We want our own compact air cylinder for the people who build small assembly machines and grippers. They use it to clamp, lift, stop or eject a part in places where a normal cylinder is too long. It's a double-acting type with 32 mm bore and 5 mm stroke, and I expect 20,000 a year. We have our own lines and can pay for tooling. Longer strokes come next, so they should share as many pieces as possible with this one.

It runs indoors at 5 to 60 °C on filtered air at 1 to 7 bar, with 15 bar proof. At 6 bar it must lift 25 kg along the rod, with the machine's throttles holding that load under 150 mm/s. Empty, it should do 500 mm/s. It also has to take 28 N sideways at the rod's tip. Keep it within 50 x 58 mm seen from the end and 42 mm tall with the rod in, without fittings, and under 160 g.

It has to drop into existing machines. That means four fixings on a 34 mm square, with M6 screws into the cylinder from either end or M4 screws right through it, heads sunk. The front locates in a 22 mm hole and may enter it by 2.5 mm. Nothing may stand proud at the back. The rod end takes an M6 screw 12 mm deep and a 10 mm spanner, and sits 7 mm in front of the front face when retracted. Both air connections are G1/8 and on the same side, because neighbours block the others. A later version will carry 4 mm position switches, and I'd like its housing to come from the same tooling. Customers must be able to change the piston and rod seals with hand tools. Ship it with the ports closed against dirt, and leave room for a rating label.

## Design

**What the load asks of a 5 mm stroke**

A 32 mm bore has 804 mm² of area. That gives 483 N at 6 bar and 563 N at 7 bar. A 12 mm rod leaves 691 mm² for the return, so 484 N at 7 bar. The 25 kg load weighs 245 N, about half the thrust at 6 bar, which leaves force for acceleration and for some 30 N of seal friction.

The worst case is the end of the stroke. At 150 mm/s the load carries ½ · 25 · 0.15² = 0.28 J. On the way down, gravity and the air keep pushing while it stops. I estimate a peak of 2.9 kN. It falls on the rear end with the rod up and on the front end with the rod down, so I size both for it as well as for proof pressure.

**Getting everything into 42 mm**

The familiar layout is a tube between two end plates. Each plate must hold a G1/8 port: 9.7 mm of thread and 2.5 mm of metal on either side make 14.7 mm. Two plates, a 7.2 mm piston, 2 mm of bumpers and 5 mm of stroke come to 43.6 mm before any rod end. That is too tall.

So the ports go into the side of a one-piece barrel, and the covers sink into its ends. The body is 29.5 mm long and the retracted rod tip is at 36.5 mm. A blind bore would save the rear cover, but it rules out hollow stock: the whole bore would have to be cut from solid.

**The barrel's section**

The 34 mm square and 8.2 mm counterbores need 42.2 mm. A 44 mm body leaves 0.9 mm outside each counterbore. From its flat side to the bore there is only 6 mm, while a port hole needs 9 mm. Enlarging the whole square to reach the port face would make it 56 mm wide, so a rib on one side carries both ports, 50 mm over all.

At 20,000 a year, with longer strokes to follow, extruded aluminium 6063-T6 suits this: a new stroke is a new saw length. Only the body and the rod change length with the stroke. A steel body of this shape would weigh about 186 g, over the limit on its own.

The die also gives two slanted slots beside the rib, with a 4.1 mm neck and a 5 mm pocket for the switches. Sensor channels on the other three sides take out another 11 g. Under them the wall is 3.2 mm at the bore and 2.2 mm at the front cover's seat, so hoop stress at proof reaches 1.5 · 17 / 2.2 = 11.6 MPa. The bore is honed and then anodised, which gives the seal a hard, smooth track.

**Air that never crosses a seal**

A 2 mm drilling leads from each port floor to its chamber. It must open between a cover's O-ring and the piston seal's path, or the seal is cut. The rear one is centred at z = 7.1 mm from the rear face, and the seal's groove stays above 8.8 even at the hardest stop. The front one is at 22. The seal must pass it at assembly, so it opens into a 33.3 mm relief that the 33.0 mm fitted seal clears. A 28 degree cone then leads the seal into the bore.

**Two covers, held in two ways**

The front must open for service, so a DIN 472 circlip holds that cover against a conical shoulder. At proof the cover is pushed out with 1.5 · π/4 · (34² − 12²) = 1.19 kN. The groove has about 80 mm² under the ring, so it sees 15 MPa, and 36 MPa at the estimated blow.

A second circlip at the rear would sink the cover 3.1 mm instead of 2, and add 1.1 mm of length and a loose part. The rear cover therefore has a 0.8 mm lip, rolled outward by 30 degrees into a groove. It is turned from 6061-T4, which is soft enough to bend. Its tip bears on about 36 mm²: 29 MPa at proof and 80 MPa at the estimated blow, where the lip's 6061-T4 yields near 145. Its O-ring seals on a 30 mm collar, away from the rolling.

**Guiding the rod in so little length**

An oil-filled bronze bush, 6 mm long, sits in the front cover. The piston is the second bearing. With the rod out, 28 N acts 17.8 mm from the bush's middle, and the piston's rear land is 10 mm behind it. The land carries 28 · 17.8 / 10 = 50 N, or 0.9 MPa on 31.9 x 1.7 mm. The bush carries 78 N, or 1.1 MPa.

The clearances are set so that the piston touches at about 0.3 degrees of tilt, before the bush's edges bind at 0.6. Both lands stay in the bore over the whole stroke: the front one ends at 19.4 mm and the bore at 19.7. Only the hardest stop carries a land past the bore's end, by 0.4 mm.

**Joining rod and piston**

A screw from behind is the obvious joint, but an M5 socket head is 5 mm high and the piston's web is 5.2 mm. Riveting the rod's spigot into a countersink needs 1 mm. The head has 28 mm² of seat: a stop with the rod down pulls on it with 2.9 − 0.56 = 2.3 kN, or 82 MPa. The rod is C45 bar, bought ground and hard chromed, so only its ends are cut. The piston is turned 6061-T6.

A slim 1 mm O-ring seals the spigot. It leaves 29 mm² of seat under the rod's shoulder. A stop with the rod up presses on it with 2.9 − 0.48 = 2.4 kN, or 83 MPa.

**Stopping without metal contact**

Air cushions would use up most of a 5 mm stroke. Two nitrile bumpers of 90 Shore A snap into dovetails in the piston and stand 1 mm proud. At full thrust they carry 563 / 284 = 2.0 MPa. I estimate that the blow squeezes them by 0.6 to 0.7 mm.

A bumper lying on its cover would shut the air out of its middle. At 1 bar the remaining 313 mm² gives 31 N, barely more than the friction. Four air ways raise the area to 520 mm² at the rear and 407 mm² at the front: 52 N and 41 N.

**Bought parts, assembly and service**

Bush, circlip, O-rings, piston seal, label and the rod seal with its wiper are bought. The covers, piston and rod are turned. Bumpers and port caps are moulded, 40,000 of each a year.

The rear cover is rolled in first. Rod, small O-ring and piston are riveted, then get their seal and bumpers, and go in from the front. The front cover follows with bush, seal and O-ring, over a thin sleeve that guards the seal from the spanner flats. Then come circlip, label and caps. For service, circlip pliers free the cover, and the rod and piston draw out. Refitting the cover takes the thin sleeve again.

Two hoses are the only connections, with a branch from one to the check valve's pilot where a load is lifted. The ports are 14.5 mm apart, so fittings must be slimmer than that.

**Check against the brief**

- Bore 32 mm, stroke 5 mm: met. The bumpers yield, so the powered stroke is nearer 5.4 mm.
- 25 kg at 6 bar: met on force, 483 N out and 415 N in against 245 N. The end stop at 150 mm/s is to be tested. Holding the lifted load with the air off: missed, for want of the check valve described below.
- 500 mm/s empty: to be tested. The air in the 2 mm drilling would run at 804 · 500 / 3.14 = 128 m/s, well below sonic.
- 1 to 7 bar: starting at 1 bar is to be tested, 41 N against some 30 N.
- 15 bar proof: met by the stresses above, 11.6 to 29 MPa against 145 or more at yield; a proof test confirms it.
- 28 N at the tip: met by bearing pressure, as the bush sees 1.1 · 0.5 = 0.55 MPa·m/s against about 1.8 for oil-filled bronze; wear is to be tested. More side load, or a payload off the rod's axis, needs an outside guide.
- 5 to 60 °C: met, within nitrile's normal range of about -20 to 80 °C.
- Room: met, 44.1 x 50 mm with the label (51 with caps) and 36.5 mm tall, against 50 x 58 and 42.
- Under 160 g: met by an estimate of 135 g, still to be weighed.
- Fixings, rod end and ports: met, with an 8 mm washer under each M4 head, together 4.5 mm high in a 5.5 mm counterbore. The rear cover's lip ends 0.65 mm inside the back face.
- 22 mm pilot: missed by 0.1 mm, as play in the circlip's groove lets it out to 2.6 mm. It must be made lower, and a little under its drawn 22 mm to enter the hole.
- 4 mm switches: there is room, from the same die; their clamping is to be tested. The piston has no magnet for them yet and must get one.
- Shared pieces for longer strokes: met, all but body and rod.
- Seal change with hand tools: met for the piston and rod seals, once the thin sleeve, not yet among the parts, is supplied with them. The rear cover's O-ring and the one on the spigot are shut in for life.
- Closed ports and label: met, with two push-in caps and a 26.5 x 15.5 mm label.

The weak spots are the bumper's last 0.3 mm at the hardest blow, the rolled lip behind it, and the 1.35 mm wall between circlip groove and sensor channel. Lip and wall still need a fatigue sum, and the stop test must be repeated at 60 °C, where rubber is softer; a bumper that bottoms must be made to stand prouder. With the air off, nothing but some 30 N of seal friction holds the rod against the load's 245 N, so a lifted load can come down on a hand. Before release, the port whose air carries it needs a pilot-operated check valve that fits beside the other port's fitting and has held 25 kg with the supply cut, with a manual vent to open, once the load is propped, before the circlip is touched. The model doesn't yet have this valve, its vent or the branch to its pilot.

design.py (build123d, millimetres) builds the pieces and their assembly, and ends with product, the parts list, where each made piece names the folder of its shop programs. Its other words: bodies: what moves as one, the first standing still; joins: how the copies of a body hold; joints: a tree, each at 0 in the pose drawn; loose: taken away before the rest moves; flexible: thin and springy; stops: copies that meet at the end of a range; order: each copy with the way it comes from, and how far; show: about six seconds of the product at work; set: formed after fitting; yearly: how many are made in a year; spec: the ratings, loads, sizes and flows of such a product; drives: what moves each axis; tools: tool points with their payload.

FILE: design.py
"""Compact double-acting air cylinder. It stands on its rear face, the rod up and retracted, the ports toward +x."""
import math

from build123d import *


# Ratings
BORE = 32
STROKE = 5
ROD_SIZE = 12
WORKING_BAR = 6
LIMIT_BAR = 7
PROOF_BAR = 15
SPEED = 500                     # mm/s without a load; the machine's throttles keep the full payload under 150
PAYLOAD_KG = 25                 # half of the thrust at working pressure, along the rod
SIDE_LOAD = 0.05                # of the thrust, at the rod's tip; more than this, or a payload off the axis, needs the machine's own guide

# Body: the extruded section
SIDE = 44
BODY_L = 24.5 + STROKE
CORNER = 1.8                    # flat on each long corner
EDGE_R = 0.3                    # every edge of the section
CORNER_BREAK = 0.7              # turned on the ends of the four corners
RIB_H = 6
RIB_TOP_W = 15
RIB_ROOT_W = 20
CHANNEL_ANGLES = (90, 180, 270)
CHANNEL_W = 19.6                # both sensor channels of a side, under their lips
CHANNEL_MOUTH = 17.4
CHANNEL_DEPTH = 2.8
CHANNEL_LIP = 1.4
DIVIDER = 1.8
SLOT_ANGLE = 30                 # switch slot along each flank of the port rib
SLOT_FLOOR = 19.4
SLOT_SHIFT = 2.1
SLOT_W = 5
SLOT_DEPTH = 4.3
SLOT_NECK = 4.1

# Body: mounting holes, 34 mm square of the SDA32 pattern; M6 screws in, or M4 screws through on 8 mm washers
MOUNT_PITCH = 34
MOUNT_THREAD = 6
MOUNT_DRILL = 5
MOUNT_THREAD_DEPTH = 14         # from each face
COUNTERBORE_D = 8.2
COUNTERBORE_DEPTH = 5.5
COUNTERBORE_BREAK = 0.2
THREAD_LEAD = 0.3

PORT_THREAD = 9.728
PORT_PITCH = 0.907
PORT_DRILL = 8.8
PORT_INSET = 7.5
PORT_THREAD_DEPTH = 7.5
PORT_DEPTH = 9
FEED_D = 2                      # drilling from each port to its chamber
REAR_FEED_SHIFT = 0.4           # keeps the rear drilling open behind the retracted piston
PORT_FACE = SIDE / 2 + RIB_H
REAR_PORT_Z = PORT_INSET
FRONT_PORT_Z = BODY_L - PORT_INSET
FEED_ZS = (REAR_PORT_Z - REAR_FEED_SHIFT, FRONT_PORT_Z)

# Body: cover seats
REAR_SEAT_D = 33
FRONT_SEAT_D = 34
MOUTH_LEAD = (0.3, 0.6)         # a side, long: leads the O-rings in
GROOVE_LEAD = (0.2, 0.4)        # leads the front O-ring out of the circlip groove
RELIEF_PLAY = 0.3               # the front drilling opens in a relief this much wider than the fitted piston seal
RELIEF_L = 1.7
BORE_LEAD = 1.2                 # cone from the relief to the bore
RUN_OUT_D = 32.5                # for the hone, at the foot of the bore
RUN_OUT_W = 1.5
COLLAR_D = 30                   # behind the bore: the rear cover lies on this collar and seals in it
COLLAR_L = 2.8
SWAGE_D = 34                    # groove that the rear cover's lip is flared into
SWAGE_W = 1
CLIP_GROOVE_D = 35.7            # groove to DIN 472 for a 34 mm bore
CLIP_GROOVE_W = 1.6
CLIP_GROOVE_LIP = 1.5

# Covers
COVER_PLAY = 0.06               # on the diameter
PAD_D = 26                      # hub of the front cover: it carries the bush, the bumper lands on it, and air passes round it
CORD = 1.5                      # O-rings of both covers
CORD_GROOVE_W = 2
CORD_GROOVE_DEPTH = 1.2         # from the seat: a fifth of squeeze
CORD_LAND = 0.8
REAR_RING = 27                  # bore of the O-ring, stretched 2% in its groove
FRONT_RING = 31
REAR_SUNK = 2
REAR_COVER_T = 4.5
REAR_FLANGE_T = 1.2             # solid metal between the lip and the body's collar
LIP_T = 0.8                     # upright lip round the rear cover, rolled outward until its tip bears in the body's groove
LIP_L = 1.1
LIP_FLARE = 30
LIP_ROOT_R = 0.2
LIP_CHAMFER = 0.2               # leads its tip under the edge of the groove
RING_OUTER_D = 24               # shallow ring in the rear cover's outer face; its inner wall slopes
RING_INNER_D = 17
RING_DEPTH = 0.6
RING_R = 0.5
SPOT_D = 5                      # faint spot in the middle of that face
SPOT_DEPTH = 0.1
FRONT_SUNK = 3.1
FLANGE_T = 3.8
BOSS_D = 22                     # pilot of the SDA32 pattern
BOSS_PROUD = 2.5
BOSS_CHAMFER = 0.5
BOSS_ROOT_R = 0.5
WIPER_HOLE = 13.5
WIPER_LIP = 1
ROD_SEAL_D = 17
ROD_SEAL_W = 3.2
ROD_SEAL_LIP = 0.6
ROD_SEAL_SQUEEZE = 0.35         # at each lip
WIPER_D = 13.4
WEB_HOLE = 12.4                 # between bush and seal
BUSH_D = 14
BUSH_L = 6
BUSH_BORE = ROD_SIZE + 0.03     # 12 F7 once pressed in on its mandrel, so that the piston bears before the bush's edges bind
BUSH_PRESS = 0.04
BUSH_EDGE = 0.2                 # at both ends of its bore
LEAD = 0.3                      # lead-in of rims, seats and spigots

# Circlip DIN 472 34 x 1.5, as it sits in its groove
CLIP_T = 1.5
CLIP_BACK_W = 2.8
CLIP_END_W = 2.2
CLIP_LUG_R = 13.3
CLIP_EYE_D = 2.5
CLIP_EYE_R = 15.4
CLIP_EYE_ANGLE = 33.5           # each way from the middle of the gap
CLIP_LUG_ANGLE = 8.5            # each way from an eye
CLIP_LUG_ROUNDS = (1.7, 0.7)    # at its heel and at the gap
CLIP_TURN = -12

# Piston
PISTON_D = 31.9                 # the rod's second bearing: both lands stay in the bore over the whole stroke
PISTON_T = 7.2
PISTON_GROOVE_D = 24
PISTON_GROOVE_W = 3.2
PISTON_SEAL_W = 3
PISTON_SEAL_WAIST = 1.8
PISTON_SEAL_SQUEEZE = 0.25      # at each sealing edge
RECESS_D = 26                   # neck of the dovetail that holds a bumper
RECESS_FLOOR_D = 26.7
RECESS_DEPTH = 1
RECESS_R = 0.2
BUMPER_T = 2                    # 90 Shore A; gives 0.2 at full thrust, and 0.7 at most as it stops the payload (0.28 J)
BUMPER_HOLE = 15                # leaves the rubber room to spread
BUMPER_CHAMFER = 0.5            # keeps its bulge off the edge of the recess
AIR_WAYS = 4                    # let the air into the middle of a bumper that lies on its pad
AIR_WAY_W = 1.5
AIR_WAY_DEPTH = 0.8

# Piston rod: M6 female end of the SDA32 pattern, flats for a 10 mm spanner
ROD_D = ROD_SIZE - 0.03         # 12 f8 bar, bought ground, hard chromed and polished
CHROME_UM = 20
ROD_PROUD = 7
ROD_LEAD = (0.4, 1.3)           # a side, long
FLATS = 10
FLATS_L = 3
ROD_THREAD = 6
ROD_THREAD_DEPTH = 12
ROD_DRILL = 5
ROD_DRILL_DEPTH = 15
DRILL_POINT = 140
ROD_COUNTERSINK = 6.8
SPIGOT_D = 8
SPIGOT_PLAY = 0.04
SPIGOT_LEAD = (0.4, 1.2)        # a side, long: on the tail, to pass the O-ring
RIVET_D = 10                    # countersunk head

# O-ring between spigot and piston; it goes in greased
SPIGOT_RING = 7.5
SPIGOT_CORD = 1                 # slim, so that the rod's shoulder keeps its seat round the gland's mouth
GLAND_D = 9.5                   # a fifth of squeeze
GLAND_W = 1.4
GLAND_LEAD = 0.7                # length of the lead-in, to ISO 3601-2
GLAND_LEAD_ANGLE = 20
GLAND_ROUNDS = (0.2, 1)         # at the mouth and at the foot of the lead-in

# Dust caps and rating label
CAP_D = 12
CAP_T = 1
CAP_HOLLOW = 7
CAP_EDGE_R = 0.3
CAP_L = 6
CAP_TAPER = 0.5                 # on the diameter
CAP_RIBS = 6                    # crush ribs that the thread bites into
CAP_RIB_R = (0.6, 0.75)         # at the tip and at the flange
CAP_RIB_SUNK = 0.45
CAP_RIB_ROOT_R = 0.5
LABEL_T = 0.1
LABEL_H = 26.5
LABEL_Z = 1
LABEL_LEG = 8.2                 # from the corner, along each face
LABEL_R = 1

# Heights in the assembly
REAR_SHOULDER_Z = REAR_SUNK + REAR_FLANGE_T
COLLAR_Z = REAR_SHOULDER_Z + COLLAR_L
BUMPER_PROUD = BUMPER_T - RECESS_DEPTH
PISTON_Z = REAR_SUNK + REAR_COVER_T + BUMPER_PROUD
SPIGOT_Z = PISTON_Z + RECESS_DEPTH
SPIGOT_L = PISTON_T - 2 * RECESS_DEPTH
ROD_TIP_Z = BODY_L + ROD_PROUD
ROD_L = ROD_TIP_Z - SPIGOT_Z
CLIP_Z = BODY_L - FRONT_SUNK
CLIP_GROOVE_Z = BODY_L - CLIP_GROOVE_LIP - CLIP_GROOVE_W
FRONT_SHOULDER_Z = CLIP_Z - FLANGE_T
RELIEF_Z = FRONT_SHOULDER_Z - RELIEF_L
FRONT_COVER_Z = PISTON_Z + PISTON_T + BUMPER_PROUD + STROKE
PAD_H = FRONT_SHOULDER_Z - FRONT_COVER_Z
FRONT_COVER_L = BODY_L + BOSS_PROUD - FRONT_COVER_Z

# Heights within the covers
REAR_CORD_Z = REAR_COVER_T - CORD_LAND - CORD_GROOVE_W
FRONT_CORD_Z = PAD_H + CORD_LAND
ROD_SEAL_Z = FRONT_COVER_L - WIPER_LIP - ROD_SEAL_W

# Heights within the piston
ROD_SEAT_Z = PISTON_T - RECESS_DEPTH
GLAND_LEAD_Z = ROD_SEAT_Z - GLAND_LEAD
GLAND_Z = GLAND_LEAD_Z - GLAND_W

# Diameters
REAR_RIM_D = REAR_SEAT_D - COVER_PLAY
FRONT_RIM_D = FRONT_SEAT_D - COVER_PLAY
FITTED_SEAL_D = BORE + 4 * PISTON_SEAL_SQUEEZE   # the piston seal, stretched into its groove
RELIEF_D = FITTED_SEAL_D + RELIEF_PLAY
SEAT_CONE = (FRONT_SEAT_D - RELIEF_D) / 2   # 45 degrees: it centres the front cover, and leaves no step in the piston seal's way
RIM_CONE = SEAT_CONE - COVER_PLAY / 2
GLAND_MOUTH_D = GLAND_D + 2 * GLAND_LEAD * math.tan(math.radians(GLAND_LEAD_ANGLE))

# The flared lip, as (diameter, height) from the rear cover's outer face
FLARE_SIN, FLARE_COS = math.sin(math.radians(LIP_FLARE)), math.cos(math.radians(LIP_FLARE))
LIP_ROOT = (REAR_RIM_D, 0)
LIP_TIP = (REAR_RIM_D + 2 * LIP_L * FLARE_SIN, -LIP_L * FLARE_COS)
LIP_TIP_INSIDE = (LIP_TIP[0] - 2 * LIP_T * FLARE_COS, LIP_TIP[1] - LIP_T * FLARE_SIN)
LIP_INSIDE_D = REAR_RIM_D - 2 * LIP_T
LIP_KNEE = (LIP_INSIDE_D, -LIP_T * math.tan(math.radians(LIP_FLARE / 2)))

# The outer flank of the body's groove leans, so that the lip's tip meets it squarely
SWAGE_EDGE = (LIP_TIP_INSIDE[0], REAR_SUNK + LIP_TIP_INSIDE[1])
SWAGE_Z = SWAGE_EDGE[1] + (SWAGE_D - SWAGE_EDGE[0]) / 2 * FLARE_SIN / FLARE_COS

CORNER_REACH = math.hypot(SIDE / 2, SIDE / 2 - CORNER)
RIVET_H = (RIVET_D - SPIGOT_D) / 2
UP = (Align.CENTER, Align.CENTER, Align.MIN)


def half_section(*points):
    """A face to revolve about Z, from its corners as (diameter, height)."""
    with BuildSketch(Plane.XZ) as face:
        with BuildLine():
            Polyline(*[(d / 2, z) for d, z in points], close=True)
        make_face()
    return face.sketch


def band(inner, outer, z, width):
    """The section of a plain ring, groove or bore."""
    return half_section((inner, z), (outer, z), (outer, z + width), (inner, z + width))


def rims(part, d, *heights):
    """The circular edges of diameter d at those heights."""
    return [e for e in part.edges().filter_by(GeomType.CIRCLE) if abs(2 * e.radius - d) < 1e-4 and any(abs(e.arc_center.Z - z) < 1e-4 for z in heights)]


def switch_slot():
    """The slot on the +y flank of the port rib: a pocket behind two lips."""
    lip = (SLOT_W - SLOT_NECK) / 2
    side = [(0, SLOT_W / 2), (SLOT_DEPTH, SLOT_W / 2), (SLOT_DEPTH + lip, SLOT_NECK / 2), (2 * SLOT_DEPTH, SLOT_NECK / 2)]
    with BuildSketch() as slot:
        with Locations(Rot(0, 0, SLOT_ANGLE) * Pos(SLOT_FLOOR, -SLOT_SHIFT)):
            Polygon(*[(u, -v) for u, v in side], *reversed(side), align=None)
    return slot.sketch


def body_section():
    """The outline of the extrusion."""
    half, slot = SIDE / 2, switch_slot()
    with BuildSketch() as section:
        Rectangle(SIDE, SIDE)
        chamfer(section.vertices(), CORNER)
        Polygon((half, -RIB_ROOT_W / 2), (PORT_FACE, -RIB_TOP_W / 2), (PORT_FACE, RIB_TOP_W / 2), (half, RIB_ROOT_W / 2), align=None)
        for angle in CHANNEL_ANGLES:
            with Locations(Rot(0, 0, angle) * Pos(half - CHANNEL_DEPTH, 0)):
                Rectangle(CHANNEL_DEPTH - CHANNEL_LIP, CHANNEL_W, align=(Align.MIN, Align.CENTER), mode=Mode.SUBTRACT)
                Rectangle(CHANNEL_DEPTH, CHANNEL_MOUTH, align=(Align.MIN, Align.CENTER), mode=Mode.SUBTRACT)
                Rectangle(CHANNEL_DEPTH, DIVIDER, align=(Align.MIN, Align.CENTER))
        add(slot, mode=Mode.SUBTRACT)
        mirror(slot, about=Plane.XZ, mode=Mode.SUBTRACT)
        fillet(section.vertices(), EDGE_R)
    return section.sketch


def make_body():
    with BuildPart() as body:
        extrude(body_section(), amount=BODY_L)
        inner, outer = 2 * (CORNER_REACH - CORNER_BREAK), 2 * (CORNER_REACH + CORNER_BREAK)
        for face, way in ((0, 1), (BODY_L, -1)):
            revolve(half_section((inner, face), (outer, face), (outer, face + way * 2 * CORNER_BREAK)), Axis.Z, mode=Mode.SUBTRACT)

        # Barrel, with a seat for each cover
        revolve(half_section(
            (0, 0), (REAR_SEAT_D + 2 * LEAD, 0), (REAR_SEAT_D, LEAD), (REAR_SEAT_D, REAR_SHOULDER_Z),
            (COLLAR_D + 2 * MOUTH_LEAD[0], REAR_SHOULDER_Z), (COLLAR_D, REAR_SHOULDER_Z + MOUTH_LEAD[1]), (COLLAR_D, COLLAR_Z),
            (BORE, COLLAR_Z), (BORE, RELIEF_Z - BORE_LEAD), (RELIEF_D, RELIEF_Z), (RELIEF_D, FRONT_SHOULDER_Z),
            (FRONT_SEAT_D, FRONT_SHOULDER_Z + SEAT_CONE), (FRONT_SEAT_D, BODY_L - MOUTH_LEAD[1]), (FRONT_SEAT_D + 2 * MOUTH_LEAD[0], BODY_L), (0, BODY_L),
        ), Axis.Z, mode=Mode.SUBTRACT)
        revolve(half_section(SWAGE_EDGE, (SWAGE_D, SWAGE_Z), (SWAGE_D, SWAGE_Z + SWAGE_W), (SWAGE_EDGE[0], SWAGE_Z + SWAGE_W)), Axis.Z, mode=Mode.SUBTRACT)
        revolve(band(0, RUN_OUT_D, COLLAR_Z, RUN_OUT_W), Axis.Z, mode=Mode.SUBTRACT)
        revolve(band(0, CLIP_GROOVE_D, CLIP_GROOVE_Z, CLIP_GROOVE_W), Axis.Z, mode=Mode.SUBTRACT)
        revolve(half_section(
            (FRONT_SEAT_D, CLIP_GROOVE_Z), (FRONT_SEAT_D + 2 * GROOVE_LEAD[0], CLIP_GROOVE_Z), (FRONT_SEAT_D, CLIP_GROOVE_Z - GROOVE_LEAD[1]),
        ), Axis.Z, mode=Mode.SUBTRACT)

        # Mounting holes, alike from both ends
        for face in (Plane.XY.offset(BODY_L), Plane.XY.rotated((180, 0, 0))):
            with Locations(face), GridLocations(MOUNT_PITCH, MOUNT_PITCH, 2, 2):
                Hole(MOUNT_DRILL / 2)
                CounterBoreHole(MOUNT_THREAD / 2, COUNTERBORE_D / 2, COUNTERBORE_DEPTH, depth=MOUNT_THREAD_DEPTH)
        chamfer(rims(body, MOUNT_THREAD, COUNTERBORE_DEPTH, BODY_L - COUNTERBORE_DEPTH), THREAD_LEAD)
        chamfer(rims(body, COUNTERBORE_D, 0, BODY_L), COUNTERBORE_BREAK)

        # Ports, and the drillings that lead on to the two chambers
        with Locations(Plane.YZ.offset(PORT_FACE)):
            with Locations((0, REAR_PORT_Z), (0, FRONT_PORT_Z)):
                CounterBoreHole(PORT_DRILL / 2, PORT_THREAD / 2, PORT_THREAD_DEPTH, depth=PORT_DEPTH)
            with Locations(*[(0, z) for z in FEED_ZS]):
                Hole(FEED_D / 2, depth=PORT_FACE)
        chamfer([e for e in body.edges().filter_by_position(Axis.X, PORT_FACE, PORT_FACE) if e.is_closed], THREAD_LEAD)
    return body.part


def make_rear_cover(lip=0):
    """As riveted, its lip flared into the body's groove; with a lip's height, the blank, on which it still stands upright."""
    spigot, ring_floor = COLLAR_D - COVER_PLAY, RING_INNER_D + 2 * RING_DEPTH
    with BuildPart() as cover:
        Cylinder(REAR_RIM_D / 2, REAR_FLANGE_T, align=UP)
        Cylinder(spigot / 2, REAR_COVER_T, align=UP)
        chamfer(rims(cover, REAR_RIM_D, REAR_FLANGE_T) + rims(cover, spigot, REAR_COVER_T), LEAD)
        revolve(band(COLLAR_D - 2 * CORD_GROOVE_DEPTH, COLLAR_D, REAR_CORD_Z, CORD_GROOVE_W), Axis.Z, mode=Mode.SUBTRACT)

        # Outer face: ring, spot and lip
        revolve(half_section((RING_INNER_D, 0), (RING_OUTER_D, 0), (RING_OUTER_D, RING_DEPTH), (ring_floor, RING_DEPTH)), Axis.Z, mode=Mode.SUBTRACT)
        fillet(rims(cover, ring_floor, RING_DEPTH) + rims(cover, RING_OUTER_D, RING_DEPTH), RING_R)
        Cylinder(SPOT_D / 2, SPOT_DEPTH, align=UP, mode=Mode.SUBTRACT)
        if lip:
            revolve(band(LIP_INSIDE_D, REAR_RIM_D, -lip, lip), Axis.Z)
        else:
            revolve(half_section(LIP_ROOT, LIP_TIP, LIP_TIP_INSIDE, LIP_KNEE, (LIP_INSIDE_D, 0)), Axis.Z)
        fillet(rims(cover, LIP_INSIDE_D, 0), LIP_ROOT_R)
        chamfer(rims(cover, REAR_RIM_D, -lip) if lip else rims(cover, *LIP_TIP), LIP_CHAMFER)
    return cover.part


def make_front_cover():
    flange_top = PAD_H + FLANGE_T
    with BuildPart() as cover:
        with Locations((0, 0, PAD_H)):
            Cylinder(FRONT_RIM_D / 2, FLANGE_T, align=UP)
        chamfer(rims(cover, FRONT_RIM_D, PAD_H), RIM_CONE)
        chamfer(rims(cover, FRONT_RIM_D, flange_top), LEAD)
        Cylinder(PAD_D / 2, PAD_H, align=UP)
        chamfer(rims(cover, PAD_D, 0), LEAD)
        Cylinder(BOSS_D / 2, FRONT_COVER_L, align=UP)
        chamfer(rims(cover, BOSS_D, FRONT_COVER_L), BOSS_CHAMFER)
        fillet(rims(cover, BOSS_D, flange_top), BOSS_ROOT_R)
        revolve(band(FRONT_SEAT_D - 2 * CORD_GROOVE_DEPTH, FRONT_SEAT_D, FRONT_CORD_Z, CORD_GROOVE_W), Axis.Z, mode=Mode.SUBTRACT)

        # Rod passage: bush seat, web, seal groove and the wiper's opening
        Hole(WEB_HOLE / 2)
        revolve(band(0, BUSH_D, 0, BUSH_L), Axis.Z, mode=Mode.SUBTRACT)
        chamfer(rims(cover, BUSH_D, 0), LEAD)
        revolve(band(0, ROD_SEAL_D, ROD_SEAL_Z, ROD_SEAL_W), Axis.Z, mode=Mode.SUBTRACT)
        revolve(band(0, WIPER_HOLE, FRONT_COVER_L - WIPER_LIP, WIPER_LIP), Axis.Z, mode=Mode.SUBTRACT)
    return cover.part


def make_piston():
    with BuildPart() as piston:
        Cylinder(PISTON_D / 2, PISTON_T, align=UP)
        chamfer(rims(piston, PISTON_D, 0, PISTON_T), LEAD)
        revolve(band(PISTON_GROOVE_D, BORE, (PISTON_T - PISTON_GROOVE_W) / 2, PISTON_GROOVE_W), Axis.Z, mode=Mode.SUBTRACT)
        for face, way in ((0, 1), (PISTON_T, -1)):
            floor = face + way * RECESS_DEPTH
            revolve(half_section((0, face), (RECESS_D + 2 * LEAD, face), (RECESS_D, face + way * LEAD), (RECESS_FLOOR_D, floor), (0, floor)), Axis.Z, mode=Mode.SUBTRACT)
        fillet(rims(piston, RECESS_FLOOR_D, RECESS_DEPTH, ROD_SEAT_Z), RECESS_R)
        Hole(SPIGOT_D / 2)
        chamfer(rims(piston, SPIGOT_D, RECESS_DEPTH), RIVET_H)

        # Gland of the spigot's O-ring, with its rounded lead-in
        revolve(half_section((0, GLAND_Z), (GLAND_D, GLAND_Z), (GLAND_D, GLAND_LEAD_Z), (GLAND_MOUTH_D, ROD_SEAT_Z), (0, ROD_SEAT_Z)), Axis.Z, mode=Mode.SUBTRACT)
        fillet(rims(piston, GLAND_MOUTH_D, ROD_SEAT_Z), GLAND_ROUNDS[0])
        fillet(rims(piston, GLAND_D, GLAND_LEAD_Z), GLAND_ROUNDS[1])
        chamfer(rims(piston, SPIGOT_D, GLAND_Z), LEAD)
    return piston.part


def make_piston_rod(tail=0):
    """As riveted; with a tail, the plain spigot of that extra length before it is riveted."""
    spigot = SPIGOT_D - SPIGOT_PLAY
    with BuildPart() as rod:
        revolve(half_section(
            (0, -tail), (spigot, -tail), (spigot, SPIGOT_L), (ROD_D, SPIGOT_L),
            (ROD_D, ROD_L - ROD_LEAD[1]), (ROD_D - 2 * ROD_LEAD[0], ROD_L), (0, ROD_L),
        ), Axis.Z)
        if tail:
            revolve(half_section((spigot - 2 * SPIGOT_LEAD[0], -tail), (spigot, -tail), (spigot, SPIGOT_LEAD[1] - tail)), Axis.Z, mode=Mode.SUBTRACT)
        else:
            Cone(RIVET_D / 2, spigot / 2, (RIVET_D - spigot) / 2, align=UP)
        with Locations((0, 0, ROD_L - FLATS_L)), PolarLocations(FLATS / 2, 2):
            Box(ROD_D, ROD_D, FLATS_L, align=(Align.MIN, Align.CENTER, Align.MIN), mode=Mode.SUBTRACT)
        with Locations((0, 0, ROD_L)):
            CounterSinkHole(ROD_THREAD / 2, ROD_COUNTERSINK / 2, depth=ROD_THREAD_DEPTH, counter_sink_angle=90)
        floor, point = ROD_L - ROD_DRILL_DEPTH, ROD_DRILL / 2 / math.tan(math.radians(DRILL_POINT / 2))
        revolve(half_section((0, floor - point), (ROD_DRILL, floor), (ROD_DRILL, ROD_L), (0, ROD_L)), Axis.Z, mode=Mode.SUBTRACT)
    return rod.part


def make_bumper():
    """A rubber ring whose flared foot snaps into the piston's dovetail."""
    with BuildPart() as bumper:
        revolve(half_section((BUMPER_HOLE, 0), (RECESS_FLOOR_D, 0), (RECESS_D, RECESS_DEPTH - LEAD), (RECESS_D, BUMPER_T), (BUMPER_HOLE, BUMPER_T)), Axis.Z)
        fillet(rims(bumper, RECESS_FLOOR_D, 0), RECESS_R)
        chamfer(rims(bumper, RECESS_D, BUMPER_T), BUMPER_CHAMFER)
        with Locations((0, 0, BUMPER_T - AIR_WAY_DEPTH)), PolarLocations(RECESS_D / 2, AIR_WAYS, start_angle=180 / AIR_WAYS):
            Box(RECESS_D / 2, AIR_WAY_W, AIR_WAY_DEPTH, align=UP, mode=Mode.SUBTRACT)
    return bumper.part


def make_port_cap():
    """A hollow push-in plug that passes the thread's crests and holds by its ribs; the flange lies on z = 0."""
    floor = CAP_HOLLOW - CAP_TAPER
    with BuildPart() as cap:
        for z, core, rib in zip((-CAP_L, 0), (PORT_DRILL - CAP_TAPER, PORT_DRILL), CAP_RIB_R):
            with BuildSketch(Plane.XY.offset(z)) as plug:
                Circle(core / 2)
                with PolarLocations(core / 2 - CAP_RIB_SUNK, CAP_RIBS):
                    Circle(rib)
                fillet(plug.vertices(), CAP_RIB_ROOT_R)
        loft(ruled=True)
        Cylinder(CAP_D / 2, CAP_T, align=UP)
        with Locations((0, 0, CAP_T - CAP_L)):
            Cone(floor / 2, CAP_HOLLOW / 2, CAP_L, align=UP, mode=Mode.SUBTRACT)
        fillet(rims(cap, CAP_D, CAP_T) + rims(cap, CAP_HOLLOW, CAP_T) + rims(cap, floor, CAP_T - CAP_L), CAP_EDGE_R)
        fillet(cap.faces().filter_by_position(Axis.Z, 0, 0)[0].inner_wires()[0].edges(), CAP_EDGE_R)
        chamfer(cap.faces().sort_by(Axis.Z)[0].edges(), LEAD)
    return cap.part


# Bought parts

def make_label():
    """Blank film, wrapped round a corner of the body; the sharp corner would lie on the Z axis."""
    with BuildPart() as label:
        with BuildSketch():
            with BuildLine():
                FilletPolyline((-LABEL_LEG, 0), (-CORNER, 0), (0, CORNER), (0, LABEL_LEG), radius=EDGE_R)
                offset(amount=LABEL_T, side=Side.RIGHT, kind=Kind.ARC)
            make_face()
        extrude(amount=LABEL_H)
        fillet([e for e in label.edges() if abs(e.length - LABEL_T) < 1e-6], LABEL_R)
    return label.part


def make_circlip():
    """The gap faces +x."""
    outer, inner = CLIP_GROOVE_D / 2, CLIP_GROOVE_D / 2 - CLIP_BACK_W
    gap, heel = CLIP_EYE_ANGLE - CLIP_LUG_ANGLE, CLIP_EYE_ANGLE + CLIP_LUG_ANGLE

    def at(r, angle):
        return r * math.cos(math.radians(angle)), r * math.sin(math.radians(angle))

    with BuildPart() as clip:
        with BuildSketch() as outline:
            with BuildLine():
                RadiusArc(at(outer, gap), (-outer, 0), -outer)
                Line((-outer, 0), (-inner, 0))
                TangentArc((-inner, 0), at(outer - CLIP_END_W, heel), tangent=(0, 1))
                Line(at(outer - CLIP_END_W, heel), at(CLIP_LUG_R, heel))
                RadiusArc(at(CLIP_LUG_R, heel), at(CLIP_LUG_R, gap), CLIP_LUG_R)
                Line(at(CLIP_LUG_R, gap), at(outer, gap))
            make_face()
            for angle, radius in zip((heel, gap), CLIP_LUG_ROUNDS):
                fillet(outline.vertices().sort_by_distance(at(CLIP_LUG_R, angle))[0], radius)
            with Locations(at(CLIP_EYE_R, CLIP_EYE_ANGLE)):
                Circle(CLIP_EYE_D / 2, mode=Mode.SUBTRACT)
            mirror(about=Plane.XZ)
        extrude(amount=CLIP_T)
    return clip.part


def make_rod_bush():
    d = BUSH_D + BUSH_PRESS
    with BuildPart() as bush:
        Cylinder(d / 2, BUSH_L, align=UP)
        Hole(BUSH_BORE / 2)
        chamfer(rims(bush, d, 0, BUSH_L), LEAD)
        chamfer(rims(bush, BUSH_BORE, 0, BUSH_L), BUSH_EDGE)
    return bush.part


def make_rod_seal():
    """A U-cup that opens toward the pressure, with a wiper lip on its heel; the lips are drawn free."""
    middle, fork, lip = (ROD_SIZE + ROD_SEAL_D) / 2, ROD_SEAL_W / 2, ROD_SEAL_LIP
    tight, wide = ROD_SIZE - 2 * ROD_SEAL_SQUEEZE, ROD_SEAL_D + 2 * ROD_SEAL_SQUEEZE
    wiper_top = ROD_SEAL_W + WIPER_LIP - LEAD
    with BuildPart() as seal:
        revolve(half_section(
            (tight, lip), (ROD_SIZE + 2 * lip, LEAD), (middle - lip, fork), (middle + lip, fork), (ROD_SEAL_D - 2 * lip, LEAD), (wide, lip),
            (ROD_SEAL_D, fork), (ROD_SEAL_D, ROD_SEAL_W), (WIPER_D, ROD_SEAL_W), (WIPER_D, wiper_top - LEAD), (ROD_SIZE, wiper_top),
            (tight, wiper_top - LEAD), (WEB_HOLE, ROD_SEAL_W - lip), (WEB_HOLE, fork),
        ), Axis.Z)
    return seal.part


def make_piston_seal():
    """Two-way seal with a crown inside and outside and a waist that holds grease; drawn free, about its middle plane."""
    inner, outer = PISTON_GROOVE_D / 2 - PISTON_SEAL_SQUEEZE, BORE / 2 + PISTON_SEAL_SQUEEZE
    with BuildPart() as seal:
        with BuildSketch(Plane.XZ):
            with Locations(((inner + outer) / 2, 0)):
                SlotOverall(outer - inner, PISTON_SEAL_W)
                with GridLocations(0, 2 * PISTON_SEAL_WAIST, 1, 2):
                    Circle(PISTON_SEAL_WAIST / 2, mode=Mode.SUBTRACT)
        revolve(axis=Axis.Z)
    return seal.part


def make_o_ring(bore, cord):
    with BuildPart() as ring:
        Torus((bore + cord) / 2, cord / 2)
    return ring.part


if __name__ == "__main__":
    bumper, port_cap = make_bumper(), make_port_cap()
    assembly = Compound(children=[
        Location((0, 0, 0)) * make_body(),  # Body-1
        Location((0, 0, REAR_SUNK)) * make_rear_cover(),  # Rear cover-1
        Location((0, 0, REAR_SUNK + REAR_CORD_Z + CORD_GROOVE_W / 2)) * make_o_ring(REAR_RING, CORD),  # Rear O-ring-1
        Location((0, 0, PISTON_Z)) * make_piston(),  # Piston-1
        Location((0, 0, PISTON_Z + PISTON_T / 2)) * make_piston_seal(),  # Piston seal-1
        Location((0, 0, SPIGOT_Z), (180, 0, 0)) * bumper,  # Bumper-1
        Location((0, 0, SPIGOT_Z + SPIGOT_L)) * bumper,  # Bumper-2
        Location((0, 0, SPIGOT_Z)) * make_piston_rod(),  # Piston rod-1
        Location((0, 0, PISTON_Z + GLAND_Z + GLAND_W / 2)) * make_o_ring(SPIGOT_RING, SPIGOT_CORD),  # Spigot O-ring-1
        Location((0, 0, FRONT_COVER_Z)) * make_front_cover(),  # Front cover-1
        Location((0, 0, FRONT_COVER_Z + FRONT_CORD_Z + CORD_GROOVE_W / 2)) * make_o_ring(FRONT_RING, CORD),  # Front O-ring-1
        Location((0, 0, FRONT_COVER_Z)) * make_rod_bush(),  # Rod bush-1
        Location((0, 0, FRONT_COVER_Z + ROD_SEAL_Z)) * make_rod_seal(),  # Rod seal-1
        Location((0, 0, CLIP_Z), (0, 0, CLIP_TURN)) * make_circlip(),  # Circlip-1
        Location((PORT_FACE, 0, REAR_PORT_Z), (0, 90, 0)) * port_cap,  # Port cap-1
        Location((PORT_FACE, 0, FRONT_PORT_Z), (0, 90, 0)) * port_cap,  # Port cap-2
        Location((SIDE / 2, -SIDE / 2, LABEL_Z)) * make_label(),  # Label-1
    ])

PISTON_AREA = math.pi / 4 * BORE ** 2
THRUST = round(PISTON_AREA * LIMIT_BAR / 10)
CHAMBER_R = (BORE + PAD_D) / 4
CAP_PULL = 15                   # the dust caps are pulled out before the air is connected

product = {
    "name": "Compact air cylinder",
    "yearly": 20000,
    "pieces": {
        "Body": {"folder": "body", "material": "aluminium 6063-T6", "finish": "anodised aluminium"},
        "Rear cover": {"folder": "rear_cover", "material": "aluminium 6061-T4", "finish": "anodised aluminium", "set": True},
        "Front cover": {"folder": "front_cover", "material": "aluminium 6061-T6", "finish": "aluminium"},
        "Piston": {"folder": "piston", "material": "aluminium 6061-T6", "finish": "aluminium"},
        # The chrome comes with the bar; the cut ends and the flats stay bare
        "Piston rod": {"folder": "piston_rod", "material": "steel C45", "finish": "chrome", "set": True},
        "Bumper": {"folder": "bumper", "material": "rubber NBR", "finish": "black rubber"},
        "Port cap": {"folder": "port_cap", "material": "LDPE", "finish": "#2a78f5 plastic"},
        "Label": {"bought": "self-adhesive silver polyester label 26.5 x 15.5", "material": "PET", "finish": "#c4c8d2 plastic", "flexible": True},
        "Circlip": {"bought": "internal circlip DIN 472 34 x 1.5, nickel plated", "material": "spring steel", "finish": "nickel", "flexible": True},
        "Rod bush": {"bought": "oil-filled sintered bronze bush 12 x 14 x 6", "material": "sintered bronze", "finish": "bronze"},
        "Rod seal": {"bought": "pneumatic rod seal with wiper 12 x 17 x 3.2, NBR", "material": "rubber NBR", "finish": "black rubber"},
        "Piston seal": {"bought": "two-way pneumatic piston seal 32 x 24 x 3, NBR", "material": "rubber NBR", "finish": "black rubber"},
        "Rear O-ring": {"bought": f"ORING {REAR_RING}x{CORD}", "material": "rubber NBR"},
        "Front O-ring": {"bought": f"ORING {FRONT_RING}x{CORD}", "material": "rubber NBR"},
        "Spigot O-ring": {"bought": f"ORING {SPIGOT_RING}x{SPIGOT_CORD}", "material": "rubber NBR"},
    },
    "bodies": {
        "barrel": ["Body-1", "Rear cover-1", "Rear O-ring-1", "Front cover-1", "Front O-ring-1", "Rod bush-1", "Rod seal-1", "Circlip-1", "Label-1"],
        "rod": ["Piston rod-1", "Piston-1", "Piston seal-1", "Spigot O-ring-1", "Bumper-1", "Bumper-2"],
        "rear cap": ["Port cap-1"],
        "front cap": ["Port cap-2"],
    },
    "joins": [
        ["Rear cover-1", "Body-1", "stake"],
        ["Piston rod-1", "Piston-1", "stake"],
        ["Rod bush-1", "Front cover-1", "press"],
        ["Bumper-1", "Piston-1", "snap"],
        ["Bumper-2", "Piston-1", "snap"],
        ["Circlip-1", "Body-1", "snap"],
        ["Label-1", "Body-1", "glue"],
    ],
    "joints": [
        # The only driven axis. The rod can also be turned against the friction of its seals; that turn is not listed
        {"name": "stroke", "type": "slide", "on": "barrel", "moves": "rod", "at": [0, 0, FRONT_COVER_Z + BUSH_L / 2], "axis": [0, 0, 1], "range": [0, STROKE]},
        {"name": "rear cap", "type": "slide", "on": "barrel", "moves": "rear cap", "at": [PORT_FACE, 0, REAR_PORT_Z], "axis": [1, 0, 0], "range": [0, CAP_PULL], "loose": True},
        {"name": "front cap", "type": "slide", "on": "barrel", "moves": "front cap", "at": [PORT_FACE, 0, FRONT_PORT_Z], "axis": [1, 0, 0], "range": [0, CAP_PULL], "loose": True},
    ],
    "stops": [
        {"joint": "stroke", "at": 0, "between": ["Bumper-1", "Rear cover-1"]},
        {"joint": "stroke", "at": STROKE, "between": ["Bumper-2", "Front cover-1"]},
    ],
    # Supply: filtered air, 1 to 7 bar, from the machine's five-port valve. The rear port extends the rod, the front port retracts it.
    # There are no cables, boards or sensors; the machine stops the cylinder by dumping the air.
    # The ratings are pressure times area as it extends; it retracts with 415 and 484 N, and the seals take about 30 N
    "drives": [{"joint": "stroke", "by": ["Body-1", "Piston-1"], "rated": round(PISTON_AREA * WORKING_BAR / 10), "peak": THRUST, "speed": SPEED, "brake": False}],
    "tools": [{"on": "Piston rod-1", "at": [0, 0, ROD_TIP_Z], "payload_kg": PAYLOAD_KG}],
    "order": [
        {"put": ["Body-1"]},
        {"group": "rear end", "steps": [
            {"put": ["Rear cover-1"]},
            {"put": ["Rear O-ring-1"], "from": [0, 0, 1], "travel": 10},
        ]},
        # The lip is then flared by three rollers, while the cover lies on the body's collar
        {"put": ["@rear end"], "from": [0, 0, -1], "travel": 15},
        {"group": "plunger", "steps": [
            {"put": ["Piston-1"]},
            {"put": ["Spigot O-ring-1"], "from": [0, 0, 1], "travel": 10},
            {"put": ["Piston rod-1"], "from": [0, 0, 1], "travel": 15},
            {"put": ["Piston seal-1"], "from": [0, 0, -1], "travel": 10},
            {"put": ["Bumper-1"], "from": [0, 0, -1], "travel": 10},
            {"put": ["Bumper-2"], "from": [0, 0, 1], "travel": 30},
        ]},
        {"put": ["@plunger"], "from": [0, 0, 1], "travel": 35},
        {"group": "front end", "steps": [
            {"put": ["Front cover-1"]},
            {"put": ["Rod bush-1"], "from": [0, 0, -1], "travel": 10},
            {"put": ["Rod seal-1"], "from": [0, 0, 1], "travel": 10},
            {"put": ["Front O-ring-1"], "from": [0, 0, -1], "travel": 10},
        ]},
        # A thin sleeve on the rod keeps the seal's lips off the flats
        {"put": ["@front end"], "from": [0, 0, 1], "travel": 25},
        {"put": ["Circlip-1"], "from": [0, 0, 1], "travel": 20},
        {"put": ["Label-1"], "from": [1, -1, 0], "travel": 15},
        {"put": ["Port cap-1", "Port cap-2"], "from": [1, 0, 0], "travel": CAP_PULL},
    ],
    "show": [
        {"move": {"rear cap": CAP_PULL, "front cap": CAP_PULL}, "seconds": 1},
        {"move": {"stroke": STROKE}, "seconds": 1},
        {"move": {"stroke": 0}, "seconds": 1},
        {"move": {"stroke": STROKE}, "seconds": 0.5},
        {"move": {"stroke": 0}, "seconds": 0.5},
        {"move": {"stroke": STROKE}, "seconds": 0.5},
        {"move": {"stroke": 0}, "seconds": 0.5},
        {"move": {"rear cap": 0, "front cap": 0}, "seconds": 1},
    ],
    "spec": {
        "size": [PORT_FACE + CAP_T + SIDE / 2, SIDE, ROD_TIP_Z],
        "grams": 135,
        "mates": [["Body-1", "G1/8"], ["Body-1", "M6"], ["Body-1", f"holes {MOUNT_PITCH}"], ["Piston rod-1", "M6"]],
        "loads": [
            {"in": "Body-1", "bar": PROOF_BAR},
            {"on": "Piston rod-1", "newtons": THRUST, "way": [0, 0, -1], "at": [0, 0, ROD_TIP_Z]},
            {"on": "Piston rod-1", "newtons": round(SIDE_LOAD * THRUST), "way": [1, 0, 0], "at": [0, 0, ROD_TIP_Z]},
        ],
        "work": [{"drive": "stroke", "by": "fluid", "out": "stroke", "travel": STROKE, "newtons": round(0.7 * THRUST), "rated": THRUST}],
        # Each chamber fills and vents through its one port; "out" is the far side of that chamber
        "flows": [
            {"of": "air", "bar": LIMIT_BAR, "in": [PORT_FACE - PORT_THREAD_DEPTH, 0, REAR_PORT_Z], "out": [-CHAMBER_R, 0, PISTON_Z - BUMPER_PROUD / 2],
             "open": {"rear cap": CAP_PULL}, "bore": 1.5},
            {"of": "air", "bar": LIMIT_BAR, "in": [PORT_FACE - PORT_THREAD_DEPTH, 0, FRONT_PORT_Z], "out": [-CHAMBER_R, 0, FRONT_COVER_Z],
             "open": {"front cap": CAP_PULL}, "bore": 1.5},
        ],
    },
}
